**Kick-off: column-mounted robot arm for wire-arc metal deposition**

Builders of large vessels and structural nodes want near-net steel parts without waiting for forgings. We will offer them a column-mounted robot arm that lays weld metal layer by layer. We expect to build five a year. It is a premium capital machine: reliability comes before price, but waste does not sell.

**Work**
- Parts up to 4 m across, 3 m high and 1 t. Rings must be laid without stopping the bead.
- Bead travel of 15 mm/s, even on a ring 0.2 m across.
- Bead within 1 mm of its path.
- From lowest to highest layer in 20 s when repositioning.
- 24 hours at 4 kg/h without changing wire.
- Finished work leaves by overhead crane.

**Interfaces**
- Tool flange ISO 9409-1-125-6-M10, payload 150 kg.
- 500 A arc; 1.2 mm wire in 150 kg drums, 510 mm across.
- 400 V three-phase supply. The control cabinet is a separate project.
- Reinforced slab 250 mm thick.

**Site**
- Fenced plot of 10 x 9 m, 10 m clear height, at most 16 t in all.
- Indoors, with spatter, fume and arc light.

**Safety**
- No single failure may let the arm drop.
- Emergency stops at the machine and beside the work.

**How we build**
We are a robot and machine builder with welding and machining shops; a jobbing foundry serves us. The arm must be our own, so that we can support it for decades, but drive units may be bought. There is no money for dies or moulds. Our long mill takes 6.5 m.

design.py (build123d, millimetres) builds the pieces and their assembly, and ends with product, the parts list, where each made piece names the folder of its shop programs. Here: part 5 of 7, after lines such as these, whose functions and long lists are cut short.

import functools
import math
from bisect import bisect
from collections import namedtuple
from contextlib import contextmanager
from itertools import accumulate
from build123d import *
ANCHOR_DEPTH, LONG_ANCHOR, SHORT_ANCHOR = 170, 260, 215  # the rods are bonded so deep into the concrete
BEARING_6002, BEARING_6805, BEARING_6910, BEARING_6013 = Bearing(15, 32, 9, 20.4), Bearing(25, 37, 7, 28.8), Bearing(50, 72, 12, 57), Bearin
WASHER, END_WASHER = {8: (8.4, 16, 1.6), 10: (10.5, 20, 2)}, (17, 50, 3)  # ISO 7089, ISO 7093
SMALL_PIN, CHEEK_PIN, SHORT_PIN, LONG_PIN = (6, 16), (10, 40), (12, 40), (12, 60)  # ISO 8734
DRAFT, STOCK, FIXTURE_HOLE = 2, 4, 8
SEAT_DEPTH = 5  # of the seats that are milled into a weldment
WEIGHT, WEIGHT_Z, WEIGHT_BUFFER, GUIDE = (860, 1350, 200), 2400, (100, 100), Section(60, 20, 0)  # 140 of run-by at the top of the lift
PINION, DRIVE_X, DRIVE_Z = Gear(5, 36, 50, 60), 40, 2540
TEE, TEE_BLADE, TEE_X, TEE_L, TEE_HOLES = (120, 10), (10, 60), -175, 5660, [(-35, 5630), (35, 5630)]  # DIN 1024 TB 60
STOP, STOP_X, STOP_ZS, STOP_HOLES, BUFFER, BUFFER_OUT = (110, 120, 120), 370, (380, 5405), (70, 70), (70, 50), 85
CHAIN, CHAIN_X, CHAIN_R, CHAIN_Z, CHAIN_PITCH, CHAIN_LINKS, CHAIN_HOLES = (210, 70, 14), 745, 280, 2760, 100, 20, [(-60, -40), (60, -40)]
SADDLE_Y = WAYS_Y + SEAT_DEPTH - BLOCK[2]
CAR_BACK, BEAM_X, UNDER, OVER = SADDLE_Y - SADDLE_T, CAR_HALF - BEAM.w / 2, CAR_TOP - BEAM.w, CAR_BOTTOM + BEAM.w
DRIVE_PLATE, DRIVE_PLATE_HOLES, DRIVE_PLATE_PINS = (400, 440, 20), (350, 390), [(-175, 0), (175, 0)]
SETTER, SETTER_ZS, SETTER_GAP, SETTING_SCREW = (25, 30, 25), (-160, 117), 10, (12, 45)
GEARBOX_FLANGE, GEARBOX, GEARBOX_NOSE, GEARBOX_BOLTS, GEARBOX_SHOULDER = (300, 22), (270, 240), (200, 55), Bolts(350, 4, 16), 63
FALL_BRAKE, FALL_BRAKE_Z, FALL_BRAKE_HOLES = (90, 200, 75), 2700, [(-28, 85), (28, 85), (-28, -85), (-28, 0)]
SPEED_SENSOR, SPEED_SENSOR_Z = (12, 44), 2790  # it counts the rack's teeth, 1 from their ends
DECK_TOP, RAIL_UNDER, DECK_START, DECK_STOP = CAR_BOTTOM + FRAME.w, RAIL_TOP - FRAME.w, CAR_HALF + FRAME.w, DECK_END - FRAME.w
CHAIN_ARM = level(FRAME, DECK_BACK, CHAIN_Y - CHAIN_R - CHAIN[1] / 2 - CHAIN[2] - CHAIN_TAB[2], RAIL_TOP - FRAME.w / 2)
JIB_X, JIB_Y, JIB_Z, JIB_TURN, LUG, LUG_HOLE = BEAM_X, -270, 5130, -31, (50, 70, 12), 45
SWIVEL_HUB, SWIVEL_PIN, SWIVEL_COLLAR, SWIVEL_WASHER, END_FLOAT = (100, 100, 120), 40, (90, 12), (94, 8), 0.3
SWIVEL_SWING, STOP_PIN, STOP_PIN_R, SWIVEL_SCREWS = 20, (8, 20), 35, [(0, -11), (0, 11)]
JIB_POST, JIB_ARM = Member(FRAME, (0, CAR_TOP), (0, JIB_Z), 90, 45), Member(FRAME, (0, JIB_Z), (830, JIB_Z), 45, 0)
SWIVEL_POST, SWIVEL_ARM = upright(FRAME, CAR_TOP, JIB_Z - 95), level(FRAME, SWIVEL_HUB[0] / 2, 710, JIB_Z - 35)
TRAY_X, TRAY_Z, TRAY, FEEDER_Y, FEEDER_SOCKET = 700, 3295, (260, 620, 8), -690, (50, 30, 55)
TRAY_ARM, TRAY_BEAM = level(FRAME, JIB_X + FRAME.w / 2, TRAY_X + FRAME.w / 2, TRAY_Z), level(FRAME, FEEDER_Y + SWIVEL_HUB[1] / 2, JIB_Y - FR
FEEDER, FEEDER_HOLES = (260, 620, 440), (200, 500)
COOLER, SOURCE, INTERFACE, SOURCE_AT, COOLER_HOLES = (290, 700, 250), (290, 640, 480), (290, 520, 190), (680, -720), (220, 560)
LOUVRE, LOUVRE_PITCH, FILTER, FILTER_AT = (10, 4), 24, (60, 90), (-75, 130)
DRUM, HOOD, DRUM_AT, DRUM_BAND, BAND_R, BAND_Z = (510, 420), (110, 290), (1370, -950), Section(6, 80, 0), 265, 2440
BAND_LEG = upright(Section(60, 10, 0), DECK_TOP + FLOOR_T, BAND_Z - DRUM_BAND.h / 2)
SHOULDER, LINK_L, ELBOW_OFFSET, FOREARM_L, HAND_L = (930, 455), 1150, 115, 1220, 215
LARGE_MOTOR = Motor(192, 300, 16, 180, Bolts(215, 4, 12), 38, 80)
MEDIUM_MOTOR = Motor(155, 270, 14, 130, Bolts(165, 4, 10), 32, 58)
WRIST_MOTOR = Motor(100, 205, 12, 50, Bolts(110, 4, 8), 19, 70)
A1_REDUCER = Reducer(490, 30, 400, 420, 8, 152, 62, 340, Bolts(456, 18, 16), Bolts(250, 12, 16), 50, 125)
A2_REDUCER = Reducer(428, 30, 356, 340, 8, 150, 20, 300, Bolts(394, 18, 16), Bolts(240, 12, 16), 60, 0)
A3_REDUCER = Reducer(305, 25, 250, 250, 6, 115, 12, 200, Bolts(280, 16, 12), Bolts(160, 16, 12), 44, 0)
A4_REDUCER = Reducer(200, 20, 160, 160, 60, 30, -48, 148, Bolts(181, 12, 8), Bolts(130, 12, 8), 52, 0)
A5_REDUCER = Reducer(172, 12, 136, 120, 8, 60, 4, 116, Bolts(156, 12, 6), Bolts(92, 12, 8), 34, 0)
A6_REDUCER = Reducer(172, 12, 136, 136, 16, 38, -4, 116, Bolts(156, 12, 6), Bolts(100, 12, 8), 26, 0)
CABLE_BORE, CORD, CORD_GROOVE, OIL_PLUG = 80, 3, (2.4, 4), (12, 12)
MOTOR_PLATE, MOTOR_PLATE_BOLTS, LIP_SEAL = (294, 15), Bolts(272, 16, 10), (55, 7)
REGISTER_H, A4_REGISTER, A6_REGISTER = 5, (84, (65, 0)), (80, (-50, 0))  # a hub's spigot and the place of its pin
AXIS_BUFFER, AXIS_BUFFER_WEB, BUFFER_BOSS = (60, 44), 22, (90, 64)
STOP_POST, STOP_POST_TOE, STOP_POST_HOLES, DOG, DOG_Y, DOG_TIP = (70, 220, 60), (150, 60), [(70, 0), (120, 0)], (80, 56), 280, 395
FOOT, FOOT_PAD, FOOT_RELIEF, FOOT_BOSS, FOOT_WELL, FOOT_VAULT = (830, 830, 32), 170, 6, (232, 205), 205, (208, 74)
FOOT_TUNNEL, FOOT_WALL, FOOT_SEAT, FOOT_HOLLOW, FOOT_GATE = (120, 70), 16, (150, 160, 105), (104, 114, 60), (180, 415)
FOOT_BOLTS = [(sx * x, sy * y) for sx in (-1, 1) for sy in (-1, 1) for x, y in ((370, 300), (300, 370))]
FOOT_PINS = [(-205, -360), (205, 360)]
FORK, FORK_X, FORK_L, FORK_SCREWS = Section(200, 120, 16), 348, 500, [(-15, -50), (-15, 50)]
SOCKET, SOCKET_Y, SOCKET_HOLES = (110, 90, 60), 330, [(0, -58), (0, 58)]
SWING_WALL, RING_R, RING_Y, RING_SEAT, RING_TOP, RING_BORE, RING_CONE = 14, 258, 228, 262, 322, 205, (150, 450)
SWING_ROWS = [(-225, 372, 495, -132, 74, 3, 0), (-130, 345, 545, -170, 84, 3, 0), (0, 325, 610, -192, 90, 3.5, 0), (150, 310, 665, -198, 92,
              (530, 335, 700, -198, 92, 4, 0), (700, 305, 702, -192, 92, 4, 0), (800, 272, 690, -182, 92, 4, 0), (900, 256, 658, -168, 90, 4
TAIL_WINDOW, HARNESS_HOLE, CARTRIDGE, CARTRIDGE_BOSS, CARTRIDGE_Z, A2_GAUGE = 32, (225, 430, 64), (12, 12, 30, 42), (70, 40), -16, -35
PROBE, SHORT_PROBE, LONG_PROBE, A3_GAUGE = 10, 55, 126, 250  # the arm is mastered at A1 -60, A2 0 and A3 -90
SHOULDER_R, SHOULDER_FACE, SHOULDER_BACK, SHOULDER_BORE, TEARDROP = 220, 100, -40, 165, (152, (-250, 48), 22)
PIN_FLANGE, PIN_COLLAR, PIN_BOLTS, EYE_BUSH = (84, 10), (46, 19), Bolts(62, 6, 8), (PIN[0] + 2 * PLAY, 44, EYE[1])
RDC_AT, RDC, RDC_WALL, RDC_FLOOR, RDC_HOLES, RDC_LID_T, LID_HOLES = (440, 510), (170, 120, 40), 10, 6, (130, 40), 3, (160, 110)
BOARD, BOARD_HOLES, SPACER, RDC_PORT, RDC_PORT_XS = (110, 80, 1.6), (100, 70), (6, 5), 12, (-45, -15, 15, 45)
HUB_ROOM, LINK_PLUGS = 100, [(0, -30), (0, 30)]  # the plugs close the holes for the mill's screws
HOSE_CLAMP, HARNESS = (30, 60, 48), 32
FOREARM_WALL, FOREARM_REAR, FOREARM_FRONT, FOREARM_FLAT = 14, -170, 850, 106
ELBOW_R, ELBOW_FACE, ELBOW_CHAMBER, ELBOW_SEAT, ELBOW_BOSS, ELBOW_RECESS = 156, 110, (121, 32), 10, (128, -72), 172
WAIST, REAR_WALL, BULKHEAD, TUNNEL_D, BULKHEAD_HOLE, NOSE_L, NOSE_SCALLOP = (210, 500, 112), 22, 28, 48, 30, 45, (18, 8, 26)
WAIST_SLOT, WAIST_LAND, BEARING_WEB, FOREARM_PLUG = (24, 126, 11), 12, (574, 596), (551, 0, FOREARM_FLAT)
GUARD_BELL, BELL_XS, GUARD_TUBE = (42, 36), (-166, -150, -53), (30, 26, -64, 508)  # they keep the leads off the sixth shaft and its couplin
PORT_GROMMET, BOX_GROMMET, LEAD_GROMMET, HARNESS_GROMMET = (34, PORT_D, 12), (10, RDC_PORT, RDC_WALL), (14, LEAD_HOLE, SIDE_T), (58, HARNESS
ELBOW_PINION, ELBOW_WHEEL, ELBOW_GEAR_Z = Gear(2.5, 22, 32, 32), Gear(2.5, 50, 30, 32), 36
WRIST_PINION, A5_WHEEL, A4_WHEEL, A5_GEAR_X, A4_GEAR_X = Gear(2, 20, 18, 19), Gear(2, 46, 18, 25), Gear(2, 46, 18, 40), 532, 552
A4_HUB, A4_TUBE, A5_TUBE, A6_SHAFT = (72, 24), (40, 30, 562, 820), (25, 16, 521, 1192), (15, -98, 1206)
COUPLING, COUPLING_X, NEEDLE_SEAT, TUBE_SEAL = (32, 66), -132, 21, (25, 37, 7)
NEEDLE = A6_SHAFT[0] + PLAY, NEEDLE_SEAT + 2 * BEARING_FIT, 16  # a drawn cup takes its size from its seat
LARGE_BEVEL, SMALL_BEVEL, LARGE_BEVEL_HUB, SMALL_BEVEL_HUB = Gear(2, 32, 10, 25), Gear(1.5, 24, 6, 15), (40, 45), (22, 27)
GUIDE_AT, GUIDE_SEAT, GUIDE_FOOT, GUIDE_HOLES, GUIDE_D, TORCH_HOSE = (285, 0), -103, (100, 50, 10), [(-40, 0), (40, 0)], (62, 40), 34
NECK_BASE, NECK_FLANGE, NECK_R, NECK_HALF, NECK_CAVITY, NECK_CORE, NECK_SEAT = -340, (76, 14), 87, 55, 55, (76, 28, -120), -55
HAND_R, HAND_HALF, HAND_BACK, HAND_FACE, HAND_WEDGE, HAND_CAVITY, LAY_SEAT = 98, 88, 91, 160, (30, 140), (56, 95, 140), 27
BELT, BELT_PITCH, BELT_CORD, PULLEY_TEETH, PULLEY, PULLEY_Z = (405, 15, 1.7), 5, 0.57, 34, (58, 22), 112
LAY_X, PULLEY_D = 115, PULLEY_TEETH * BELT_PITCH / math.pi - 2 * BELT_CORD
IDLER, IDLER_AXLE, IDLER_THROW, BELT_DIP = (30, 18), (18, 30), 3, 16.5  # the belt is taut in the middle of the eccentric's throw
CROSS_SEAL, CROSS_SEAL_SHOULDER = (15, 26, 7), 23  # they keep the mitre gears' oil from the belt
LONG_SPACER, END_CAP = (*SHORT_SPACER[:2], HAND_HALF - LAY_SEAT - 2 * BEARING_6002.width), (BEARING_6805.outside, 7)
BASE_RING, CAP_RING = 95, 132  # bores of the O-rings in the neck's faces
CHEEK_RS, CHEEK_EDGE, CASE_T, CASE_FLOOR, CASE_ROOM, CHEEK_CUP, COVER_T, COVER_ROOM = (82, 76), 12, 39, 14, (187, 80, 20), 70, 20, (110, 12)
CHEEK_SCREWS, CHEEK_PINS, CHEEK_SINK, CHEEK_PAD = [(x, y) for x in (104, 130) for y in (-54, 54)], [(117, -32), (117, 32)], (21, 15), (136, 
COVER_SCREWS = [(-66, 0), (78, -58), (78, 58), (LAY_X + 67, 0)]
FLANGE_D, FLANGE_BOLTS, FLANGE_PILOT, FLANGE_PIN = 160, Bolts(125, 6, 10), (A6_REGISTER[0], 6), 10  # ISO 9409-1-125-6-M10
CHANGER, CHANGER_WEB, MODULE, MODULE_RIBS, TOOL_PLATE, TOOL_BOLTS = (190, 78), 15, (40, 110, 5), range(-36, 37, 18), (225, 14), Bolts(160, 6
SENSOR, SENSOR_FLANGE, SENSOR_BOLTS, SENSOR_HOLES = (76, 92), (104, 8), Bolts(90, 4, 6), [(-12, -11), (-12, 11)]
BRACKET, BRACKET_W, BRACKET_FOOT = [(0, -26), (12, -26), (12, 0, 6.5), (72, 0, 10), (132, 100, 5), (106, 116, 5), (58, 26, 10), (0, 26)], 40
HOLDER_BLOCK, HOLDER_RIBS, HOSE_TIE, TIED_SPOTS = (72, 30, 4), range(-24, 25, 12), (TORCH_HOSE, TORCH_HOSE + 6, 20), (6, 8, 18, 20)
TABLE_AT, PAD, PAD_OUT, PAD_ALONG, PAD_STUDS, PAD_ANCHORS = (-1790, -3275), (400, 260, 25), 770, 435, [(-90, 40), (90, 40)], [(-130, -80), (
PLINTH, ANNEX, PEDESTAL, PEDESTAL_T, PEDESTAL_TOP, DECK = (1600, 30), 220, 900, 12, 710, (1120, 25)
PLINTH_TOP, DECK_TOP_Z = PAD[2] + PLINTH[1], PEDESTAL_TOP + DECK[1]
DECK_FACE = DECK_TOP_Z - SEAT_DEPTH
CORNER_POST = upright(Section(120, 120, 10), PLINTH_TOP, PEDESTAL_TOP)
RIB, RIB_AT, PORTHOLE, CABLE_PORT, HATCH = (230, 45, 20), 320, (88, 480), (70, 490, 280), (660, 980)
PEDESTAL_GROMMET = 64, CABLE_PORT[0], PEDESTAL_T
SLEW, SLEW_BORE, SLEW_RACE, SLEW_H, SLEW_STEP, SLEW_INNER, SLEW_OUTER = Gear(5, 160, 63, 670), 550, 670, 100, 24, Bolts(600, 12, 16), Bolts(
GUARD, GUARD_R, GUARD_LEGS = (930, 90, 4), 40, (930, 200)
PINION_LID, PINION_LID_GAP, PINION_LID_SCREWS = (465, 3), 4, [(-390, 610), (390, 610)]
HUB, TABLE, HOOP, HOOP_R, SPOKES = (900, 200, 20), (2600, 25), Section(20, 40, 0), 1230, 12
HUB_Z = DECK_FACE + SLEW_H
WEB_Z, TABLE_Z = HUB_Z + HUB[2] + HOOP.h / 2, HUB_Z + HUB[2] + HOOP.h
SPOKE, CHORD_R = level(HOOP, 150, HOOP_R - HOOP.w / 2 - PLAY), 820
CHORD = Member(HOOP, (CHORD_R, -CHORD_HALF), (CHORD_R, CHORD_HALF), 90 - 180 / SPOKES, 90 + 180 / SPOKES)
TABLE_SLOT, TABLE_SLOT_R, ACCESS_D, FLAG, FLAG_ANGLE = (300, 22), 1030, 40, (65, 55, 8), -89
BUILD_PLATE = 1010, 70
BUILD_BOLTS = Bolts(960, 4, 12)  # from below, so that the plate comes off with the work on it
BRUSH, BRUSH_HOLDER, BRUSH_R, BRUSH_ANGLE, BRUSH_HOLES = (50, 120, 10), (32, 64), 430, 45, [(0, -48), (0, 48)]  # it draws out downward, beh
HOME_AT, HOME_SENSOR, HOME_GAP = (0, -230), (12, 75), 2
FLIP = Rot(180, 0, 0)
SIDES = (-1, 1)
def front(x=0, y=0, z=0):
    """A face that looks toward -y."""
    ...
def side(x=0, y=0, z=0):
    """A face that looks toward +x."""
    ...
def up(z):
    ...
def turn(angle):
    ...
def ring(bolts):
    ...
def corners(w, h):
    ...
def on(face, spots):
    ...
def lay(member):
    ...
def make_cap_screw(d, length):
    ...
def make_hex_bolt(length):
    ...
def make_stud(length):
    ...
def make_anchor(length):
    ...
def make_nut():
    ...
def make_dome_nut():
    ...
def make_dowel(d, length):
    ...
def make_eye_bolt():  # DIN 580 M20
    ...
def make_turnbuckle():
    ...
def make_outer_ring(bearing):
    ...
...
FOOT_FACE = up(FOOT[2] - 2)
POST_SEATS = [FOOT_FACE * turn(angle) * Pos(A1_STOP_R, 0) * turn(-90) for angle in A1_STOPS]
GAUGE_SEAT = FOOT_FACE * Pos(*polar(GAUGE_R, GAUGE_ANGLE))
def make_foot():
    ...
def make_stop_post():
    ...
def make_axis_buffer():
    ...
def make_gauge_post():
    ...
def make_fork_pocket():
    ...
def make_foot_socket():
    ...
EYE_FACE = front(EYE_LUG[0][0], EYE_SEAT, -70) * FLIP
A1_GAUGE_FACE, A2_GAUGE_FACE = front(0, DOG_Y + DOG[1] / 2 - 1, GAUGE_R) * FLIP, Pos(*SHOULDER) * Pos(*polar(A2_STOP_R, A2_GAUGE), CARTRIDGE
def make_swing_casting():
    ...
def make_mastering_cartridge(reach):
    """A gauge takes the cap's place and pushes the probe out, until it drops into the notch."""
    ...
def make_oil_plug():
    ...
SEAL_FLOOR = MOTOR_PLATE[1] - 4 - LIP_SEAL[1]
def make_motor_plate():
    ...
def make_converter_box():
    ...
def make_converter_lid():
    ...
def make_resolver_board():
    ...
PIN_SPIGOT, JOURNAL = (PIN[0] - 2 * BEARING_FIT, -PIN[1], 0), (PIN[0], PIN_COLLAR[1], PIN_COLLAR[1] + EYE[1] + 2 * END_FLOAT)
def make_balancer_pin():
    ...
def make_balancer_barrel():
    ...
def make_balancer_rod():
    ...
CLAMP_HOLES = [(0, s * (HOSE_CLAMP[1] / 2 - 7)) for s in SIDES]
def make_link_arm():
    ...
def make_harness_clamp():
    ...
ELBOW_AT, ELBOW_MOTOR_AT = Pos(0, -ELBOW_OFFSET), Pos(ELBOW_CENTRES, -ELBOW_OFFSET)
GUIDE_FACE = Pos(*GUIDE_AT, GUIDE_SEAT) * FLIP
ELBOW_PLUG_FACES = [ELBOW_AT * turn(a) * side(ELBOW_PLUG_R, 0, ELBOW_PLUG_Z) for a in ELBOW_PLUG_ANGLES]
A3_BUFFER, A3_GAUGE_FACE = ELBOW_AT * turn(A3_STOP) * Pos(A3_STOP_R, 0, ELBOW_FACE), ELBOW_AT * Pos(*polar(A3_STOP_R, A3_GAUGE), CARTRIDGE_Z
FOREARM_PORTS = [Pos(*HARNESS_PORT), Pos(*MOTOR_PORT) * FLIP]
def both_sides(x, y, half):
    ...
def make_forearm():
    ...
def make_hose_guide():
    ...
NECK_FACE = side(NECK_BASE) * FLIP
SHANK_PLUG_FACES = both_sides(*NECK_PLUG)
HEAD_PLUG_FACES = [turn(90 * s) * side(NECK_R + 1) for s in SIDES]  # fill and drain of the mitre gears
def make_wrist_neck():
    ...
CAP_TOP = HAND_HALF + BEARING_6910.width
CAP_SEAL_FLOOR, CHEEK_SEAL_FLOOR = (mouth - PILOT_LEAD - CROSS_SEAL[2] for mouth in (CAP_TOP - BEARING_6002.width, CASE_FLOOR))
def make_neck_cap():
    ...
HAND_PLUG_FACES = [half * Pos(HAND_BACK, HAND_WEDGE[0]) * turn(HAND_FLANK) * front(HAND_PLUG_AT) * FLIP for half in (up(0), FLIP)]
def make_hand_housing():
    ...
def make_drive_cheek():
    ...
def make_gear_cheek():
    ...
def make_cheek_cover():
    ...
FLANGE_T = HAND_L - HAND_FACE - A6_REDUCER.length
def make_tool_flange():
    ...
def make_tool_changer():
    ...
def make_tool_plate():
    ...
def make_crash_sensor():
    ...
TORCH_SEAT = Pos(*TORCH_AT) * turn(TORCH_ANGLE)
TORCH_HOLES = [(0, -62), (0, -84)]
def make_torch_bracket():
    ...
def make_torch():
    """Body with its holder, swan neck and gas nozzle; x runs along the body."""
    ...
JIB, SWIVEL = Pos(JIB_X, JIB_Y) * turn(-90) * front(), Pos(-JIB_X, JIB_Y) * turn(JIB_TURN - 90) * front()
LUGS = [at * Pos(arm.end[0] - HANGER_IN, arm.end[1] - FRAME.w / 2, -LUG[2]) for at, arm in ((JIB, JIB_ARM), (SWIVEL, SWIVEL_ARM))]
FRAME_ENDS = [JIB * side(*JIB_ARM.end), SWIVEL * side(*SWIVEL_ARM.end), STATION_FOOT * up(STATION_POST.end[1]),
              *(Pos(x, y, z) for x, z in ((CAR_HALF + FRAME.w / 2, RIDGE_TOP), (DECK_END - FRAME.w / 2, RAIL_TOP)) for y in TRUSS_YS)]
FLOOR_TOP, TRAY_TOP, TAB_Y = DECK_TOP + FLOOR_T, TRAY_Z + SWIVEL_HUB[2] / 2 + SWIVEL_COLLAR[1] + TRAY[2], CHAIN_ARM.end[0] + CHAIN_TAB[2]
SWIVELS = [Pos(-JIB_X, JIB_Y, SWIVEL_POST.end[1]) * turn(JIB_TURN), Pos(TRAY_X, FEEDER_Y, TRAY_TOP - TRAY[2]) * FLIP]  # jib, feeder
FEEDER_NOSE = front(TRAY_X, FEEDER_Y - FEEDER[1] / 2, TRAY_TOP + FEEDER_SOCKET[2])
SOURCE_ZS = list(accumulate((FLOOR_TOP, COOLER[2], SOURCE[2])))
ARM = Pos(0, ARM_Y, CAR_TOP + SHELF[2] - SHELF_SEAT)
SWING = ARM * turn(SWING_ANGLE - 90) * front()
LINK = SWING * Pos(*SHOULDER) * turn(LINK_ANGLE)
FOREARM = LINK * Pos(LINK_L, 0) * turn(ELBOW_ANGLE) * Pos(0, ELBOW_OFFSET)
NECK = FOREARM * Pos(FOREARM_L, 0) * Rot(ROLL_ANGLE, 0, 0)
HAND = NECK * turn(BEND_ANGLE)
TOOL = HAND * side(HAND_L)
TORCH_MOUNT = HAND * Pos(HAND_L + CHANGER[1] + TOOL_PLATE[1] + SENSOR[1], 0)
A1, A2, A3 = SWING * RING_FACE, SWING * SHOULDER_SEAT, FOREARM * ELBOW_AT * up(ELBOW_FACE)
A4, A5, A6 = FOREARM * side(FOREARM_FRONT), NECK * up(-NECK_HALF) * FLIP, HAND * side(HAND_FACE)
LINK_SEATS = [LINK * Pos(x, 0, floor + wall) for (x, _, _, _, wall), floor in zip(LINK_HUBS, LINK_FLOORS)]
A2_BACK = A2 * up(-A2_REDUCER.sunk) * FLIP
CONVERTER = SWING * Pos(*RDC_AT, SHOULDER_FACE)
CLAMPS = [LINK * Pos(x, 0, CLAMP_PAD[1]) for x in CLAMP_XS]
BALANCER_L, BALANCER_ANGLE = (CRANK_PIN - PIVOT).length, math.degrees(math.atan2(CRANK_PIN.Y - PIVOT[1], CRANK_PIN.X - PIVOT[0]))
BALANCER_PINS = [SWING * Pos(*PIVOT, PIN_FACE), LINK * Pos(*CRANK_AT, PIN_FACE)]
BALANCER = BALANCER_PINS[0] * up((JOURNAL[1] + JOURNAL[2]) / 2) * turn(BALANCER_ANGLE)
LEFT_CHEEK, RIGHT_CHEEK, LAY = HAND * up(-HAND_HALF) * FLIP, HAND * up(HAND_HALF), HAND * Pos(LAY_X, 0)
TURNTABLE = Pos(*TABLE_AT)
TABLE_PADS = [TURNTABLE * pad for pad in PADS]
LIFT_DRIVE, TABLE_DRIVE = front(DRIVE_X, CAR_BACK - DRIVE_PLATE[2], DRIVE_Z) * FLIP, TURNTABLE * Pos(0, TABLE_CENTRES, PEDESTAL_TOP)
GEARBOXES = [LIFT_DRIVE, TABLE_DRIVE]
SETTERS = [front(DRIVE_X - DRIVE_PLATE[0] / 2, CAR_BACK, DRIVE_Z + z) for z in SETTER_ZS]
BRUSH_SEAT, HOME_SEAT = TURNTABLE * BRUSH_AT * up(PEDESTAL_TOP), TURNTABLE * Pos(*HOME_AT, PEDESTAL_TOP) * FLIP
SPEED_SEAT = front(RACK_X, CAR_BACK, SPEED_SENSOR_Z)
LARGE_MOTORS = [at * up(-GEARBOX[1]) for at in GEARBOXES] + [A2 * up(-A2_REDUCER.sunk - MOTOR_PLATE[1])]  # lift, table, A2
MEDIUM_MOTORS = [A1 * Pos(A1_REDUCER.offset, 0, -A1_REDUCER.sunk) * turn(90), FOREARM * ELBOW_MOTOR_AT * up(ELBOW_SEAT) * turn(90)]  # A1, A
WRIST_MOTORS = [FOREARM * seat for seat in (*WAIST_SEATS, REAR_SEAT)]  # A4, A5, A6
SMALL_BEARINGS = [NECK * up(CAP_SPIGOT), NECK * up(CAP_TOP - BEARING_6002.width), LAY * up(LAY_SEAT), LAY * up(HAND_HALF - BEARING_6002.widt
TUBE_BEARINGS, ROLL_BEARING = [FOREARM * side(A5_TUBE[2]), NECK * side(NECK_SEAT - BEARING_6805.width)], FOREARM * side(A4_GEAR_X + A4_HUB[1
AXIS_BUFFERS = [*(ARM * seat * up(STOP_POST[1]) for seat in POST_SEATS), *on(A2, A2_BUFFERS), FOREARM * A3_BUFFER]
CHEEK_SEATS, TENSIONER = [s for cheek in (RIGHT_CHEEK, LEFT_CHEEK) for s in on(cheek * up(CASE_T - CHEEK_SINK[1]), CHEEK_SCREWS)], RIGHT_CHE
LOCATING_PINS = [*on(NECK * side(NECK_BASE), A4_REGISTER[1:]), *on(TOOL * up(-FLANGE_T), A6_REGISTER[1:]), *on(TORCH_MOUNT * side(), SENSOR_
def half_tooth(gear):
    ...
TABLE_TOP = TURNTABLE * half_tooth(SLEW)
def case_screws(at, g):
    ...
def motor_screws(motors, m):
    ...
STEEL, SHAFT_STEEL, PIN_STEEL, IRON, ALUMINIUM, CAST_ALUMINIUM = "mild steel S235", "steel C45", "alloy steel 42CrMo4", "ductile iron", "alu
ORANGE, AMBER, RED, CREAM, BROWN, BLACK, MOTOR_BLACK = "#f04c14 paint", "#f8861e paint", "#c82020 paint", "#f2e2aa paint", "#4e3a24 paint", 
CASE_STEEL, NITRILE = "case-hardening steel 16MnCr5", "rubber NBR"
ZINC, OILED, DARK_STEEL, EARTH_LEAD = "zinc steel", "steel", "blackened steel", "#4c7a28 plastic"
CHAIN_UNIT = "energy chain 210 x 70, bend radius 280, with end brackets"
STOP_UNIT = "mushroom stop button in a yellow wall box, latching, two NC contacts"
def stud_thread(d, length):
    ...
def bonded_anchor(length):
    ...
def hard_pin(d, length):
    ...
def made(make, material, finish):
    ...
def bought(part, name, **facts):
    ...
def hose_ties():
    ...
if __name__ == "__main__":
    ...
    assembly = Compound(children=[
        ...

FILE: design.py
        *[Pos(*DRUM_AT) * turn(a) * front(y=-BAND_R) * lay(BAND_LEG) * make_band_leg() for a in (-20, 100, 220)],  # Band leg
        Pos(*DRUM_AT, BAND_Z) * make_drum_band(),  # Drum band-1
        side(CHAIN_X) * lay(CHAIN_ARM) * make_chain_arm(),  # Chain arm-1
        front(CHAIN_X, TAB_Y, CHAIN_Z) * make_chain_tab(),  # Chain tab-1
        JIB * lay(JIB_POST) * make_jib_post(),  # Jib post-1
        JIB * lay(JIB_ARM) * make_jib_arm(),  # Jib arm-1
        front(-JIB_X, JIB_Y) * lay(SWIVEL_POST) * make_swivel_post(),  # Swivel post-1
        *[at * make_swivel_pin() for at in SWIVELS],  # Swivel pin
        *[swivel * up(SWIVEL_COLLAR[1]) * make_swivel_hub() for swivel in SWIVELS],  # Swivel hub
        *[swivel * up(SWIVEL_TOP) * make_swivel_washer() for swivel in SWIVELS],  # Swivel washer
        *[s * make_cap_screw(10, 20) for swivel in SWIVELS for s in on(swivel * up(SWIVEL_TOP + SWIVEL_WASHER[1]), SWIVEL_SCREWS)],  # Swivel screw
        *[swivel * Pos(STOP_PIN_R, 0, SWIVEL_TOP + SWIVEL_WASHER[1] - STOP_PIN[1]) * make_dowel(*STOP_PIN) for swivel in SWIVELS],  # Stop pin
        SWIVEL * lay(SWIVEL_ARM) * make_swivel_arm(),  # Swivel arm-1
        *[end * FLIP * make_frame_cap() for end in FRAME_ENDS],  # Frame cap
        *[at * make_hanger_lug() for at in LUGS],  # Hanger lug
        *[hook * Pos(0, -LUG_HOLE, LUG[2]) * make_hanger() for hook in LUGS],  # Hanger
        *[hook * Pos(0, -LUG_HOLE, LUG[2] + 8) * make_cap_screw(10, 20) for hook in LUGS],  # Hanger screw
        front(y=JIB_Y) * lay(TRAY_ARM) * make_tray_arm(),  # Tray arm-1
        side(TRAY_X) * lay(TRAY_BEAM) * make_tray_beam(),  # Tray beam-1
        Pos(TRAY_X, FEEDER_Y, TRAY_TOP - TRAY[2]) * make_feeder_tray(),  # Feeder tray-1

        Pos(TRAY_X, FEEDER_Y, TRAY_TOP) * make_welding_case(FEEDER, FEEDER_HOLES),  # Wire feeder-1
        Pos(TRAY_X, FEEDER_Y, TRAY_TOP) * make_welding_panel(FEEDER),  # Feeder panel-1
        FEEDER_NOSE * make_sleeve(TORCH_HOSE + 1, *FEEDER_SOCKET[:2]),  # Feeder socket-1
        *[at * make_cap_screw(8, 20) for at in on(SWIVELS[1], corners(*FEEDER_HOLES))],  # Feeder screw
        Pos(*SOURCE_AT, SOURCE_ZS[0]) * make_welding_case(COOLER, COOLER_HOLES),  # Torch cooler-1
        Pos(*SOURCE_AT, SOURCE_ZS[0]) * make_welding_panel(COOLER),  # Cooler panel-1
        Pos(*SOURCE_AT, SOURCE_ZS[0]) * Pos(FILTER_AT[0], -COOLER[1] / 2, FILTER_AT[1]) * make_cooler_filter(),  # Cooler filter-1
        Pos(*SOURCE_AT, SOURCE_ZS[1]) * make_welding_case(SOURCE),  # Welding source-1
        Pos(*SOURCE_AT, SOURCE_ZS[1]) * make_welding_panel(SOURCE),  # Source panel-1
        Pos(*SOURCE_AT, SOURCE_ZS[2]) * make_welding_case(INTERFACE),  # Robot interface-1
        Pos(*SOURCE_AT, SOURCE_ZS[2]) * make_welding_panel(INTERFACE),  # Interface panel-1
        *[at * make_cap_screw(8, 16) for at in on(Pos(*SOURCE_AT, DECK_TOP) * FLIP, corners(*COOLER_HOLES))],  # Cooler screw
        Pos(*DRUM_AT, FLOOR_TOP) * make_wire_drum(),  # Wire drum-1
        Pos(*DRUM_AT, FLOOR_TOP + DRUM[1]) * make_drum_hood(),  # Drum hood-1
        front(TEE_X, SADDLE_Y - SEAT_DEPTH, FALL_BRAKE_Z) * make_fall_brake(),  # Fall brake-1
        *[at * make_cap_screw(12, 40) for at in on(front(TEE_X, CAR_BACK, FALL_BRAKE_Z), FALL_BRAKE_HOLES)],  # Fall brake screw
        SPEED_SEAT * make_threaded_sensor(*SPEED_SENSOR),  # Speed sensor-1
        front(DRIVE_X, CAR_BACK, DRIVE_Z) * make_drive_plate(),  # Drive plate-1
        *[at * make_cap_screw(16, 40) for at in on(LIFT_DRIVE * FLIP, corners(*DRIVE_PLATE_HOLES))],  # Drive plate screw
        *[at * make_dowel(*SHORT_PIN) for at in on(LIFT_DRIVE, DRIVE_PLATE_PINS)],  # Drive plate pin
        *[edge * Pos(-SETTER_GAP - SETTER[0] / 2, 0) * make_setting_block() for edge in SETTERS],  # Setting block
        *[edge * side(-SETTING_SCREW[1], 0, SETTER[2] / 2) * FLIP * make_cap_screw(*SETTING_SCREW) for edge in SETTERS],  # Setting screw
        *[at * make_gearbox_case() for at in GEARBOXES],  # Gearbox case
        *[at * make_gearbox_output() for at in GEARBOXES],  # Gearbox output
        *[at * make_gearbox_input() for at in GEARBOXES],  # Gearbox input
        *[at * make_cap_screw(16, 40) for at in on(LIFT_DRIVE * FLIP * up(GEARBOX_FLANGE[1]), ring(GEARBOX_BOLTS))],  # Gearbox screw
        *[at * make_cap_screw(16, 40) for at in on(TABLE_DRIVE * FLIP * up(GEARBOX_FLANGE[1]), ring(GEARBOX_BOLTS))],  # Gearbox screw
        *[box * up(GEARBOX_SHOULDER) * make_drive_pinion() for box in GEARBOXES],  # Drive pinion
        *[at * make_motor_stator(LARGE_MOTOR) for at in LARGE_MOTORS],  # Large motor
        *[at * make_motor_rotor(LARGE_MOTOR) for at in LARGE_MOTORS],  # Large rotor
        *[at * make_motor_brake(LARGE_MOTOR) for at in LARGE_MOTORS],  # Large brake
        *[at * make_motor_resolver(LARGE_MOTOR) for at in LARGE_MOTORS],  # Large resolver
        *[at * make_cap_screw(12, 30) for at in motor_screws(LARGE_MOTORS, LARGE_MOTOR)],  # Large motor screw
        ARM * make_foot(),  # Foot-1
        *[at * make_dowel(8, 40) for at in on(ARM * up(-15), FOOT_PINS)],  # Foot pin
        *[at * make_cap_screw(20, 55) for at in on(ARM * FOOT_FACE, FOOT_BOLTS)],  # Foot screw
        *[ARM * turn(a) * Pos(FORK_X, -FORK_L / 2, FOOT_SEAT[2] + FORK.h / 2) * turn(90) * make_fork_pocket() for a in (0, 180)],  # Fork pocket
        *[at * make_cap_screw(16, 40) for at in on(ARM * up(FOOT_SEAT[2] + FORK.wall), FORK_SPOTS)],  # Fork screw
        ARM * Pos(0, SOCKET_Y, TUNNEL_TOP) * make_foot_socket(),  # Foot socket-1
        *[at * make_cap_screw(8, 20) for at in on(ARM * Pos(0, SOCKET_Y, TUNNEL_TOP + 6), SOCKET_HOLES)],  # Socket screw
        *[ARM * seat * front(y=STOP_POST[2] / 2) * make_stop_post() for seat in POST_SEATS],  # Stop post
        *[s * make_cap_screw(20, 80) for seat in POST_SEATS for s in on(ARM * seat * up(STOP_POST_TOE[1]), STOP_POST_HOLES)],  # Stop post screw
        *[at * make_axis_buffer() for at in AXIS_BUFFERS],  # Axis buffer
        *[seat * up(AXIS_BUFFER_WEB) * make_cap_screw(20, 50) for seat in AXIS_BUFFERS],  # Axis buffer screw
        ARM * GAUGE_SEAT * make_gauge_post(),  # Gauge post-1
        ARM * up(RING_SEAT) * FLIP * make_reducer_hub(A1_REDUCER, CABLE_BORE),  # A1 hub-1
        A1 * make_reducer_case(A1_REDUCER, MEDIUM_MOTOR, CABLE_BORE),  # A1 case-1
        A1 * Pos(A1_REDUCER.offset, 0) * turn(90) * make_socket_input(A1_REDUCER, MEDIUM_MOTOR),  # A1 input-1
        *[at * make_cap_screw(16, 60) for at in on(ARM * up(FOOT_VAULT[1] + 3) * FLIP, ring(A1_REDUCER.hub_bolts))],  # A1 hub screw
        A1 * make_o_ring(A1_REDUCER),  # A1 O-ring-1
        *[at * make_cap_screw(16, 50) for at in case_screws(A1, A1_REDUCER)],  # A1 case screw
        SWING * make_swing_casting(),  # Swing casting-1
        *[at * make_motor_stator(MEDIUM_MOTOR) for at in MEDIUM_MOTORS],  # Medium motor
        *[at * make_motor_rotor(MEDIUM_MOTOR) for at in MEDIUM_MOTORS],  # Medium rotor
        *[at * make_motor_brake(MEDIUM_MOTOR) for at in MEDIUM_MOTORS],  # Medium brake
        *[at * make_motor_resolver(MEDIUM_MOTOR) for at in MEDIUM_MOTORS],  # Medium resolver
        *[at * make_cap_screw(10, 30) for at in motor_screws(MEDIUM_MOTORS, MEDIUM_MOTOR)],  # Medium motor screw
        CONVERTER * make_converter_box(),  # Converter box-1
        *[CONVERTER * front(x, RDC_WALL - RDC[1] / 2, RDC[2] - 14) * make_sleeve(*BOX_GROMMET) for x in RDC_PORT_XS],  # Box grommet
        SWING * Pos(*HARNESS_HOLE[:2], SWING_ROWS[4][4] - SWING_WALL) * make_sleeve(*HARNESS_GROMMET),  # Harness grommet-1
        *[at * make_cap_screw(6, 16) for at in on(CONVERTER * up(RDC_FLOOR), corners(*RDC_HOLES))],  # Converter screw
        *[at * make_sleeve(3.2, *SPACER) for at in on(CONVERTER * up(RDC_FLOOR), corners(*BOARD_HOLES))],  # Board spacer
        CONVERTER * up(RDC_FLOOR + SPACER[1]) * make_resolver_board(),  # Resolver board-1
        *[at * make_cap_screw(3, 12) for at in on(CONVERTER * up(RDC_FLOOR + SPACER[1] + BOARD[2]), corners(*BOARD_HOLES))],  # Board screw
        CONVERTER * up(RDC[2]) * make_converter_lid(),  # Converter lid-1
        *[at * make_cap_screw(4, 10) for at in on(CONVERTER * up(RDC[2] + RDC_LID_T), corners(*LID_HOLES))],  # Lid screw
        A2 * make_reducer_case(A2_REDUCER, None, 0, MOTOR_PLATE_BOLTS),  # A2 case-1
        LINK * up(SHOULDER_FACE) * make_reducer_hub(A2_REDUCER),  # A2 hub-1
        A2 * make_socket_input(A2_REDUCER, LARGE_MOTOR),  # A2 input-1
        *[at * make_cap_screw(16, 55) for at in case_screws(A2, A2_REDUCER)],  # A2 case screw
        A2 * make_o_ring(A2_REDUCER),  # A2 O-ring-1
        A2_BACK * make_motor_plate(),  # Motor plate-1
        *[at * make_cap_screw(10, 30) for at in on(A2_BACK * up(MOTOR_PLATE[1]), ring(MOTOR_PLATE_BOLTS))],  # Motor plate screw
        A2_BACK * up(SEAL_FLOOR) * make_sleeve(LARGE_MOTOR.shaft, *LIP_SEAL),  # Shaft seal-1
        SWING * EYE_FACE * make_eye_bolt(),  # Eye bolt-3
        *[at * make_mastering_cartridge(LONG_PROBE) for at in [SWING * A2_GAUGE_FACE, FOREARM * A3_GAUGE_FACE]],  # Mastering cartridge
        SWING * A1_GAUGE_FACE * make_mastering_cartridge(SHORT_PROBE),  # Swing cartridge-1
        LINK * make_link_arm(),  # Link arm-1
        *[at * make_cap_screw(16, 60) for at in on(LINK_SEATS[0], ring(A2_REDUCER.hub_bolts))],  # A2 hub screw
        *[at * make_balancer_pin() for at in BALANCER_PINS],  # Balancer pin
        *[s * make_cap_screw(8, 25) for pin in BALANCER_PINS for s in on(pin * up(PIN_FLANGE[1]), ring(PIN_BOLTS))],  # Pin screw
        *[pin * up(JOURNAL[1] + END_FLOAT) * make_sleeve(*EYE_BUSH) for pin in BALANCER_PINS],  # Eye bush
        *[pin * up(JOURNAL[2]) * make_sleeve(*END_WASHER) for pin in BALANCER_PINS],  # End washer
        *[pin * up(JOURNAL[2] + END_WASHER[2]) * make_cap_screw(16, 30) for pin in BALANCER_PINS],  # End screw
        BALANCER * make_balancer_barrel(),  # Balancer barrel-1
        BALANCER * Pos(BALANCER_L, 0) * make_balancer_rod(),  # Balancer rod-1
        *[at * make_harness_clamp() for at in CLAMPS],  # Harness clamp
        *[s * make_cap_screw(6, 60) for clamp in CLAMPS for s in on(clamp * up(HOSE_CLAMP[2]), CLAMP_HOLES)],  # Clamp screw
        LINK * Pos(LINK_L, 0, ELBOW_FACE) * make_reducer_hub(A3_REDUCER),  # A3 hub-1
        A3 * make_reducer_case(A3_REDUCER),  # A3 case-1
        A3 * make_stub_input(A3_REDUCER, ELBOW_WHEEL.bore, ELBOW_FACE - ELBOW_GEAR_Z - ELBOW_WHEEL.width, ELBOW_FACE - ELBOW_GEAR_Z),  # A3 input-1
        *[at * make_cap_screw(12, 50) for at in on(LINK_SEATS[1], ring(A3_REDUCER.hub_bolts))],  # A3 hub screw
        *[at * make_cap_screw(12, 50) for at in case_screws(A3, A3_REDUCER)],  # A3 case screw
        A3 * make_o_ring(A3_REDUCER),  # A3 O-ring-1
        FOREARM * ELBOW_AT * up(ELBOW_GEAR_Z) * make_elbow_wheel(),  # Elbow wheel-1
        MEDIUM_MOTORS[1] * up(ELBOW_GEAR_Z - ELBOW_SEAT) * make_elbow_pinion(),  # Elbow pinion-1
        FOREARM * make_forearm(),  # Forearm-1
        FOREARM * GUIDE_FACE * make_hose_guide(),  # Hose guide-1
        *[FOREARM * face * up(-PORT_GROMMET[2] - 5) * make_sleeve(*PORT_GROMMET) for face in FOREARM_PORTS],  # Port grommet
        *[at * make_sleeve(*WASHER[8]) for at in on(FOREARM * GUIDE_FACE * up(GUIDE_FOOT[2]), GUIDE_HOLES)],  # Guide washer
        *[at * make_cap_screw(8, 25) for at in on(FOREARM * GUIDE_FACE * up(GUIDE_FOOT[2] + WASHER[8][2]), GUIDE_HOLES)],  # Guide screw
        *[at * make_motor_stator(WRIST_MOTOR) for at in WRIST_MOTORS],  # Wrist motor
        *[at * make_motor_rotor(WRIST_MOTOR) for at in WRIST_MOTORS],  # Wrist rotor
        *[at * make_motor_brake(WRIST_MOTOR) for at in WRIST_MOTORS],  # Wrist brake
        *[at * make_motor_resolver(WRIST_MOTOR) for at in WRIST_MOTORS],  # Wrist resolver
        *[at * make_cap_screw(8, 25) for at in motor_screws(WRIST_MOTORS, WRIST_MOTOR)],  # Wrist motor screw
        *[motor * up(x - WAIST[1]) * make_wrist_pinion() for motor, x in zip(WRIST_MOTORS, (A4_GEAR_X, A5_GEAR_X))],  # Wrist pinion
        FOREARM * side(A4_GEAR_X) * half_tooth(A4_WHEEL) * make_roll_wheel(),  # Roll wheel-1
        FOREARM * side(A4_TUBE[2]) * make_roll_tube(),  # Roll tube-1
        FOREARM * side(A5_GEAR_X) * half_tooth(A5_WHEEL) * make_bend_wheel(),  # Bend wheel-1
        FOREARM * side(A5_TUBE[2]) * make_bend_tube(),  # Bend tube-1
        *[FOREARM * side(x) * make_sleeve(*NEEDLE) for x in (A5_TUBE[2], A5_TUBE[3] - NEEDLE[2])],  # Needle bearing
        FOREARM * side(A4_GEAR_X) * make_sleeve(*TUBE_SEAL),  # Tube seal-1
        ROLL_BEARING * make_outer_ring(BEARING_6013),  # Roll bearing-1
        ROLL_BEARING * make_inner_ring(BEARING_6013),  # Roll bearing ring-1
        *[at * make_outer_ring(BEARING_6805) for at in TUBE_BEARINGS],  # Tube bearing
        *[at * make_inner_ring(BEARING_6805) for at in TUBE_BEARINGS],  # Tube bearing ring
        NECK * side(NECK_SEAT) * make_tube_spacer(),  # Tube spacer-1
        FOREARM * side(A6_SHAFT[1]) * make_flange_shaft(),  # Flange shaft-1
        FOREARM * side(COUPLING_X) * turn(-90) * make_coupling(),  # Coupling-1
        FOREARM * side() * make_guard_bell(),  # Guard bell-1
        FOREARM * side(GUARD_TUBE[2]) * make_guard_tube(),  # Guard tube-1
        A4 * make_reducer_case(A4_REDUCER),  # A4 case-1
        NECK * side(FOREARM_FRONT - FOREARM_L) * make_reducer_hub(A4_REDUCER, A4_TUBE[1], A4_REGISTER),  # A4 hub-1
        A4 * make_hollow_input(),  # A4 input-1
        *[at * make_cap_screw(8, 35) for at in case_screws(A4, A4_REDUCER)],  # A4 case screw
        A4 * make_o_ring(A4_REDUCER),  # A4 O-ring-1
        *[FOREARM * face * make_oil_plug() for face in both_sides(*FOREARM_PLUG)],  # Oil plug
        *[NECK * face * make_oil_plug() for face in SHANK_PLUG_FACES + HEAD_PLUG_FACES],  # Oil plug
        *[spot * make_oil_plug() for seat in LINK_SEATS for spot in on(seat * up(STOCK), LINK_PLUGS)],  # Oil plug
        *[FOREARM * face * make_oil_plug() for face in ELBOW_PLUG_FACES],  # Oil plug
        *[HAND * face * make_oil_plug() for face in HAND_PLUG_FACES],  # Oil plug
        FOREARM * side(GUARD_TUBE[3] + 1) * make_sleeve(A6_SHAFT[0], BULKHEAD_HOLE, LIP_SEAL[1]),  # Bulkhead seal-1
        NECK * make_wrist_neck(),  # Wrist neck-1
        NECK * NECK_FACE * make_face_ring(BASE_RING),  # Neck O-ring-1
        NECK * up(NECK_HALF) * make_face_ring(CAP_RING),  # Cap O-ring-1
        NECK * side(NECK_R - 2 - END_CAP[1]) * make_dowel(*END_CAP),  # End cap-1
        *[at * make_cap_screw(8, 25) for at in on(NECK * side(NECK_BASE + NECK_FLANGE[1]), ring(A4_REDUCER.hub_bolts))],  # A4 hub screw
        *[at * make_mitre_gear(LARGE_BEVEL, LARGE_BEVEL_HUB) for at in [NECK * side() * FLIP, NECK * FLIP * half_tooth(LARGE_BEVEL)]],  # Large mitre gear
        *[at * make_mitre_gear(SMALL_BEVEL, SMALL_BEVEL_HUB) for at in [NECK * side() * FLIP, NECK * half_tooth(SMALL_BEVEL), LAY, LAY * side() * half_tooth(SMALL_BEVEL)]],  # Small mitre gear
        A5 * make_reducer_case(A5_REDUCER),  # A5 case-1
        HAND * up(-NECK_HALF) * FLIP * make_reducer_hub(A5_REDUCER),  # A5 hub-1
        A5 * make_stub_input(A5_REDUCER, LARGE_BEVEL.bore, NECK_HALF - LARGE_BEVEL_HUB[1], NECK_HALF - FOREARM_L + A5_TUBE[3]),  # A5 input-1
        *[at * make_cap_screw(6, 25) for at in case_screws(A5, A5_REDUCER)],  # Wrist case screw
        A5 * make_o_ring(A5_REDUCER),  # A5 O-ring-1
        NECK * make_neck_cap(),  # Neck cap-1
        *[at * make_cap_screw(6, 25) for at in case_screws(NECK * up(NECK_HALF), A5_REDUCER)],  # Wrist case screw
        *[at * make_outer_ring(BEARING_6002) for at in SMALL_BEARINGS],  # Small bearing
        *[at * make_inner_ring(BEARING_6002) for at in SMALL_BEARINGS],  # Small bearing ring
        *[at * make_cross_shaft() for at in [NECK, LAY]],  # Cross shaft
        *[at * make_sleeve(*CROSS_SEAL) for at in [NECK * up(CAP_SEAL_FLOOR), LAY * up(HAND_HALF + CHEEK_SEAL_FLOOR)]],  # Cross seal
        *[NECK * up(z) * make_short_spacer() for z in (SMALL_BEVEL_HUB[1], CAP_TOP)],  # Short spacer
        LAY * up(LAY_SEAT + BEARING_6002.width) * make_long_spacer(),  # Long spacer-1
        *[at * make_pulley() for at in [HAND * up(PULLEY_Z), LAY * up(PULLEY_Z + PULLEY[1]) * FLIP]],  # Hand pulley
        HAND * up(PULLEY_Z + PULLEY[1] / 2) * make_belt(),  # Hand belt-1
        TENSIONER * make_idler_axle(),  # Idler axle-1
        TENSIONER * make_idler_roller(),  # Idler roller-1
        TENSIONER * Pos(IDLER_THROW, 0, IDLER_AXLE[1]) * make_cap_screw(6, 40),  # Idler screw-1
        RIGHT_CHEEK * make_outer_ring(BEARING_6910),  # Cheek bearing-1
        RIGHT_CHEEK * make_inner_ring(BEARING_6910),  # Cheek bearing ring-1
        HAND * make_hand_housing(),  # Hand housing-1
        LEFT_CHEEK * make_drive_cheek(),  # Drive cheek-1
        *[at * make_cap_screw(8, 25) for at in on(LEFT_CHEEK * up(CASE_T), ring(A5_REDUCER.hub_bolts))],  # A5 hub screw
        *[seat * up(WASHER[10][2]) * make_cap_screw(10, 50) for seat in CHEEK_SEATS[4:]],  # Drive cheek screw
        RIGHT_CHEEK * make_gear_cheek(),  # Gear cheek-1
        *[seat * up(WASHER[10][2]) * make_cap_screw(10, 50) for seat in CHEEK_SEATS[:4]],  # Gear cheek screw
        *[at * make_sleeve(*WASHER[10]) for at in CHEEK_SEATS],  # Cheek washer
        *[s * make_dowel(*CHEEK_PIN) for cheek in (RIGHT_CHEEK, LEFT_CHEEK) for s in on(cheek * up(-CHEEK_PIN[1] / 2), CHEEK_PINS)],  # Cheek pin
        *[cheek * up(CASE_T) * make_cheek_cover() for cheek in (RIGHT_CHEEK, LEFT_CHEEK)],  # Cheek cover
        *[s * make_cap_screw(5, 20) for cheek in (RIGHT_CHEEK, LEFT_CHEEK) for s in on(cheek * up(CASE_T + COVER_T - 10), COVER_SCREWS)],  # Cover screw
        A6 * make_reducer_case(A6_REDUCER),  # A6 case-1
        A6 * make_reducer_hub(A6_REDUCER, 0, A6_REGISTER),  # A6 hub-1
        A6 * make_stub_input(A6_REDUCER, SMALL_BEVEL.bore, HAND_FACE - LAY_X - SMALL_BEVEL_HUB[1], HAND_FACE - LAY_X - BEVEL_NOSE),  # A6 input-1
        *[at * make_cap_screw(6, 25) for at in case_screws(A6, A6_REDUCER)],  # Wrist case screw
        A6 * make_o_ring(A6_REDUCER),  # A6 O-ring-1
        TOOL * up(-FLANGE_T) * make_tool_flange(),  # Tool flange-1
        *[at * make_cap_screw(8, 20) for at in on(TOOL * up(-9), ring(A6_REDUCER.hub_bolts))],  # A6 hub screw
        TOOL * Pos(FLANGE_BOLTS.circle / 2, 0, -FLANGE_PIN) * make_dowel(FLANGE_PIN, 2 * FLANGE_PIN),  # Flange pin-1
        TOOL * make_tool_changer(),  # Tool changer-1
        *[at * make_cap_screw(10, 30) for at in on(TOOL * up(CHANGER_WEB), ring(FLANGE_BOLTS))],  # Changer screw
        TOOL * up(CHANGER[1]) * make_tool_plate(),  # Tool plate-1
        *[at * make_cap_screw(8, 30) for at in on(TOOL * up(CHANGER[1] + TOOL_PLATE[1]) * turn(30), ring(TOOL_BOLTS))],  # Tool plate screw
        TOOL * up(CHANGER[1] + TOOL_PLATE[1]) * make_crash_sensor(),  # Crash sensor-1
        *[at * make_cap_screw(6, 20) for at in on(TOOL * up(CHANGER[1] + TOOL_PLATE[1] + SENSOR_FLANGE[1]), ring(SENSOR_BOLTS))],  # Sensor screw
        TORCH_MOUNT * up(-BRACKET_W / 2) * make_torch_bracket(),  # Torch bracket-1
        *[at * make_cap_screw(6, 25) for at in on(TORCH_MOUNT * side(BRACKET_FOOT), SENSOR_HOLES)],  # Torch screw
        TORCH_MOUNT * TORCH_SEAT * make_torch(),  # Torch-1
        *[joint * up(-SMALL_PIN[1] / 2) * make_dowel(*SMALL_PIN) for joint in LOCATING_PINS],  # Locating pin
        *[at * make_cap_screw(6, 25) for at in on(TORCH_MOUNT * TORCH_SEAT * up(-BRACKET_W / 2 - 12) * Rot(0, 180, 0), TORCH_HOLES)],  # Torch screw
        *[at * make_sleeve(*HOSE_TIE) for at in hose_ties()],  # Hose tie
        *[at * make_pedestal_pad() for at in TABLE_PADS],  # Pedestal pad

        *[s * make_anchor(SHORT_ANCHOR) for pad in TABLE_PADS for s in on(pad, PAD_ANCHORS)],  # Pad stud
        *[s * make_dome_nut() for pad in TABLE_PADS for s in on(pad * up(PAD[2]), PAD_ANCHORS)],  # Anchor nut
        TURNTABLE * up(PAD[2]) * make_plinth(),  # Plinth-1
        *[at * make_stud(160) for at in on(TURNTABLE * up(161), over_pads(PAD_STUDS))],  # Plinth stud
        *[at * make_nut() for at in on(TURNTABLE * up(PLINTH_TOP), over_pads(PAD_STUDS))],  # Plinth nut
        *[at * make_hex_bolt(110) for at in on(TURNTABLE * up(PAD[2] + 110), over_pads(PAD_JACK))],  # Plinth jack
        *[TURNTABLE * front(x, y + ANNEX / 2) * lay(CORNER_POST) * make_corner_post() for x, y in corners((PEDESTAL + WALL_W) / 2, (PEDESTAL + WALL_W) / 2 + ANNEX)],  # Corner post
        TURNTABLE * front(y=PEDESTAL_T - PEDESTAL / 2) * make_pedestal_end(),  # Pedestal end-1
        TURNTABLE * front(y=PEDESTAL / 2 + ANNEX) * make_pedestal_back(),  # Pedestal back-1
        TURNTABLE * side(PEDESTAL / 2 - PEDESTAL_T, *CABLE_PORT[1:]) * make_sleeve(*PEDESTAL_GROMMET),  # Pedestal grommet-1
        *[TURNTABLE * side(x) * make_pedestal_side() for x in (-PEDESTAL / 2, PEDESTAL / 2 - PEDESTAL_T)],  # Pedestal side
        *[TURNTABLE * face * Pos(s * RIB_AT, -PEDESTAL / 2, PLINTH_TOP) * turn(-90) * front(y=RIB[2] / 2) * make_pedestal_rib() for face in PEDESTAL_FACES[:3] for s in SIDES],  # Pedestal rib
        TURNTABLE * up(PEDESTAL_TOP) * make_pedestal_deck(),  # Pedestal deck-1
        TURNTABLE * Pos(0, -GUARD[0] / 2, DECK_TOP_Z) * make_ring_guard(),  # Ring guard-1
        TURNTABLE * Pos(0, sum(GUARD_LEGS) - GUARD[0] / 2, DECK_TOP_Z) * turn(180) * make_pinion_guard(),  # Pinion guard-1
        *[at * make_lid_standoff() for at in on(TURNTABLE * up(DECK_TOP_Z), PINION_LID_SCREWS)],  # Lid standoff
        TURNTABLE * up(DECK_TOP_Z + GUARD[1]) * make_pinion_lid(),  # Pinion lid-1
        *[at * make_cap_screw(8, 12) for at in on(TURNTABLE * up(DECK_TOP_Z + GUARD[1] + PINION_LID[1]), PINION_LID_SCREWS)],  # Pinion lid screw
        TURNTABLE * up(DECK_FACE) * make_slewing_inner(),  # Slewing inner-1
        TURNTABLE * up(DECK_FACE) * half_tooth(SLEW) * make_slewing_gear(),  # Slewing gear-1
        *[at * make_cap_screw(16, 100) for at in on(TURNTABLE * up(DECK_FACE + SLEW_H - SLEW_STEP), ring(SLEW_INNER))],  # Slewing screw
        BRUSH_SEAT * make_earth_brush(),  # Earth brush-1
        *[at * make_cap_screw(8, 25) for at in on(BRUSH_SEAT * FLIP * up(BRUSH[2]), BRUSH_HOLES)],  # Brush screw
        HOME_SEAT * make_threaded_sensor(*HOME_SENSOR),  # Home sensor-1
        TABLE_TOP * up(HUB_Z - SEAT_DEPTH) * make_table_hub(),  # Table hub-1
        TABLE_TOP * Pos(*HOME_AT, PEDESTAL_TOP + HOME_SENSOR[1] + HOME_GAP) * make_dowel(*LONG_PIN),  # Home pin-1
        *[at * make_cap_screw(16, 45) for at in on(TABLE_TOP * up(HUB_Z + HUB[2]), ring(SLEW_OUTER))],  # Table screw
        *[TABLE_TOP * up(WEB_Z) * turn(360 * k / SPOKES) * lay(SPOKE) * make_spoke() for k in range(SPOKES)],  # Spoke
        *[TABLE_TOP * up(WEB_Z) * turn(360 * (k + 0.5) / SPOKES) * lay(CHORD) * make_chord() for k in range(SPOKES)],  # Chord
        *[TABLE_TOP * up(WEB_Z) * turn(a) * make_table_hoop() for a in (0, 180)],  # Table hoop
        TABLE_TOP * up(TABLE_Z) * make_table_plate(),  # Table plate-1
        TABLE_TOP * turn(FLAG_ANGLE) * side(HOOP_R - FLAG[2] / 2, 0, TABLE_Z - HOOP.h - FLAG[1] / 2) * make_zero_flag(),  # Zero flag-1
        TABLE_TOP * up(TABLE_Z + TABLE[1]) * make_build_plate(),  # Build plate-1
        *[at * make_cap_screw(12, 45) for at in on(TABLE_TOP * up(TABLE_Z) * FLIP, ring(BUILD_BOLTS))],  # Build plate screw
        TABLE_TOP * up(TABLE_Z + TABLE[1] + BUILD_PLATE[1]) * make_printed_shell(),  # Printed shell-1
    ])

    product = {
        "name": "Column-mounted wire-arc deposition robot",
        "yearly": 5,
        "pieces": {
            "Sole pad": made(make_sole_pad, STEEL, BLACK),
            "Anchor stud": bonded_anchor(LONG_ANCHOR),
            "Column base": made(make_column_base, STEEL, BLACK),
            "Anchor nut": bought(make_dome_nut(), "DIN1587 M20"),
            "Levelling bolt": bought(make_hex_bolt(70), "ISO4017 M20x70", finish=DARK_STEEL),
            "Face plate": made(make_face_plate, STEEL, BLACK),
            "Rail bed": made(make_rail_bed, STEEL, BLACK),
            "Rack bed": made(make_rack_bed, STEEL, BLACK),
            "Side wall": made(make_side_wall, STEEL, BLACK),
            "Back wall": made(make_back_wall, STEEL, BLACK),
            "Diaphragm": made(make_diaphragm, STEEL, BLACK),
            "Weight guide": made(make_weight_guide, STEEL, OILED),
            "Column gusset": made(make_column_gusset, STEEL, BLACK),
            "Column top": made(make_column_top, STEEL, BLACK),
            "Top screw": {"bought": "ISO4762 M10x40"},
            "Head cheek": made(make_head_cheek, STEEL, BLACK),
            "Head plate": made(make_head_plate, STEEL, BLACK),
            "Chain plate": made(make_chain_plate, STEEL, BLACK),
            "Chain guide": made(make_chain_guide, STEEL, BLACK),
            "Chain trough": made(make_chain_trough, STEEL, BLACK),
            "Edge strip": made(make_edge_strip, STEEL, BLACK),
            "Strip screw": {"bought": "ISO4762 M8x20"},
            "Side post": made(make_side_post, STEEL, BLACK),
            "Side raker": made(make_side_raker, STEEL, BLACK),
            "Side tie": made(make_side_tie, STEEL, BLACK),
            "Side upper tie": made(make_side_upper_tie, STEEL, BLACK),
            "Side diagonal": made(make_side_diagonal, STEEL, BLACK),
            "Rear post": made(make_rear_post, STEEL, BLACK),
            "Rear raker": made(make_rear_raker, STEEL, BLACK),
            "Rear tie": made(make_rear_tie, STEEL, BLACK),
            "Rear upper tie": made(make_rear_upper_tie, STEEL, BLACK),
            "Rear diagonal": made(make_rear_diagonal, STEEL, BLACK),
            "Brace stub": made(make_brace_stub, STEEL, BLACK),
            "Brace wedge": made(make_brace_wedge, STEEL, BLACK),
            "Brace foot": made(make_brace_foot, STEEL, BLACK),
            "Brace rib": made(make_brace_rib, STEEL, BLACK),
            "Brace anchor": bonded_anchor(SHORT_ANCHOR),
            "Brace nut": bought(make_nut(), "ISO4032 M20", finish=DARK_STEEL),
            "Station post": made(make_station_post, STEEL, BLACK),
            "Stop station": bought(make_stop_station(), STOP_UNIT, finish="yellow plastic", material="ABS", grams=125),
            "Stop button": bought(make_stop_button(), STOP_UNIT, finish="red plastic", material="PA6", grams=28),
            "Station screw": {"bought": "ISO4762 M4x12"},
            "Guide rail": bought(make_guide_rail(), "ball guide rail, size 55, a matched run of two lengths, 4920 long", finish=DARK_STEEL, grams=74000),
            "Rail screw": {"bought": "ISO4762 M14x45"},
            "Rack": bought(make_rack(), "hardened and ground rack, module 5, a matched run of five lengths", finish=DARK_STEEL, grams=85000),
            "Rack screw": {"bought": "ISO4762 M12x55"},
            "Rack pin": hard_pin(*LONG_PIN),
            "Brake rail": bought(make_brake_rail(), "T rail 120 x 60 x 10 with ground web", finish=BROWN, material=STEEL, grams=76000),
            "Brake rail screw": {"bought": "ISO4762 M12x30"},
            "Rail clip": made(make_rail_clip, STEEL, ZINC),
            "Clip screw": {"bought": "ISO4762 M12x40"},
            "Buffer block": made(make_buffer_block, STEEL, DARK_STEEL),
            "Buffer screw": {"bought": "ISO4762 M12x140"},
            "Buffer": bought(make_buffer(*BUFFER), "polyurethane buffer 70 x 50 with stud M12", finish="black rubber", grams=220, threads=[stud_thread(12, 22)]),
            "Weight buffer": bought(make_buffer(*WEIGHT_BUFFER), "polyurethane buffer 100 x 100 with stud M12", finish="black rubber", grams=800, threads=[stud_thread(12, 22)]),
            "Limit switch": bought(make_limit_switch(), "inductive safety limit switch 24 V, two channels", finish="black plastic", grams=200),
            "Switch screw": {"bought": "ISO4762 M6x90"},
            "Pillow block": bought(make_pillow_block(), "pillow block UCP210", finish=BLACK, grams=2100),
            "Pillow screw": {"bought": "ISO4762 M16x40"},
            "Pillow ring": bought(make_pillow_ring(), "pillow block UCP210", finish="steel", grams=600),
            "Sheave axle": made(make_sheave_axle, SHAFT_STEEL, OILED),
            "Sheave": made(make_sheave, SHAFT_STEEL, DARK_STEEL),
            "Rope keeper": made(make_rope_keeper, STEEL, BLACK),
            "Keeper screw": {"bought": "ISO4762 M10x20"},
            "Counterweight": made(make_counterweight, STEEL, BLACK),
            "Guide shoe": made(make_guide_shoe, "acetal (POM)", "white plastic"),
            "Shoe washer": bought(make_sleeve(*WASHER[10]), "ISO7089 M10"),
            "Shoe screw": {"bought": "ISO4762 M10x35"},
            "Eye bolt": bought(make_eye_bolt(), "eye bolt M20, grade 8", finish=ZINC, grams=450, threads=[stud_thread(20, 30)]),
            "Turnbuckle": bought(make_turnbuckle(), "rigging screw M20, stud and eye, 150 of take-up, with lock nuts", finish=ZINC, grams=2000, threads=[stud_thread(20, 30)]),
            "Lead grommet": bought(make_sleeve(*LEAD_GROMMET), "cable grommet 14 x 20, NBR", finish="black rubber", material=NITRILE),
            "Column cover": made(make_service_cover, STEEL, BLACK),
            "Pedestal cover": made(make_service_cover, STEEL, CREAM),
            "Service screw": {"bought": "ISO4762 M8x16"},
            "Earth lug": bought(make_earth_lug(), "ring lug M8 for 16 mm2", finish="copper", material="copper", grams=6),
            "Earth screw": {"bought": "ISO4762 M8x12"},
            "Junction box": bought(make_junction_box(), "connector box with three keyed sockets, a gas coupling, an earth bar and terminals for two safety channels", finish="dark grey paint", grams=9000),
            "Junction screw": {"bought": "ISO4762 M8x20"},
            "Energy chain": bought(make_energy_chain(), CHAIN_UNIT, finish="black plastic", material="PA6", grams=21000),
            "Chain screw": {"bought": "ISO4762 M8x20"},
            "Chain end": bought(make_chain_end(), CHAIN_UNIT, finish=DARK_STEEL, grams=2000),
            "Floor duct": made(make_floor_duct, STEEL, ZINC),
            "Guide block": bought(make_guide_block(), "ball guide block, size 55, with wipers", finish="steel", grams=4500),
            "Saddle": made(make_saddle, STEEL, AMBER),
            "Striker": made(make_striker, STEEL, AMBER),
            "Block screw": {"bought": "ISO4762 M12x40"},
            "Sill": made(make_sill, STEEL, AMBER),
            "Back post": made(make_back_post, STEEL, AMBER),
            "Cross beam": made(make_cross_beam, STEEL, AMBER),
            "Beam cap": made(make_beam_cap, STEEL, AMBER),
            "Side beam": made(make_side_beam, STEEL, AMBER),
            "Joist": made(make_joist, STEEL, AMBER),
            "Front post": made(make_front_post, STEEL, AMBER),
            "Shelf strut": made(make_shelf_strut, STEEL, AMBER),
            "Front strut": made(make_front_strut, STEEL, AMBER),
            "Shelf plate": made(make_shelf_plate, STEEL, AMBER),
            "Rope block": made(make_rope_block, STEEL, AMBER),
            "Inner post": made(make_inner_post, STEEL, AMBER),
            "Outer post": made(make_outer_post, STEEL, AMBER),
            "Middle post": made(make_middle_post, STEEL, AMBER),
            "Long rail": made(make_long_rail, STEEL, AMBER),
            "Ridge": made(make_ridge, STEEL, AMBER),
            "Ridge wedge": made(make_ridge_wedge, STEEL, AMBER),
            "Lace": made(make_lace, STEEL, AMBER),
            "Cross rail": made(make_cross_rail, STEEL, AMBER),
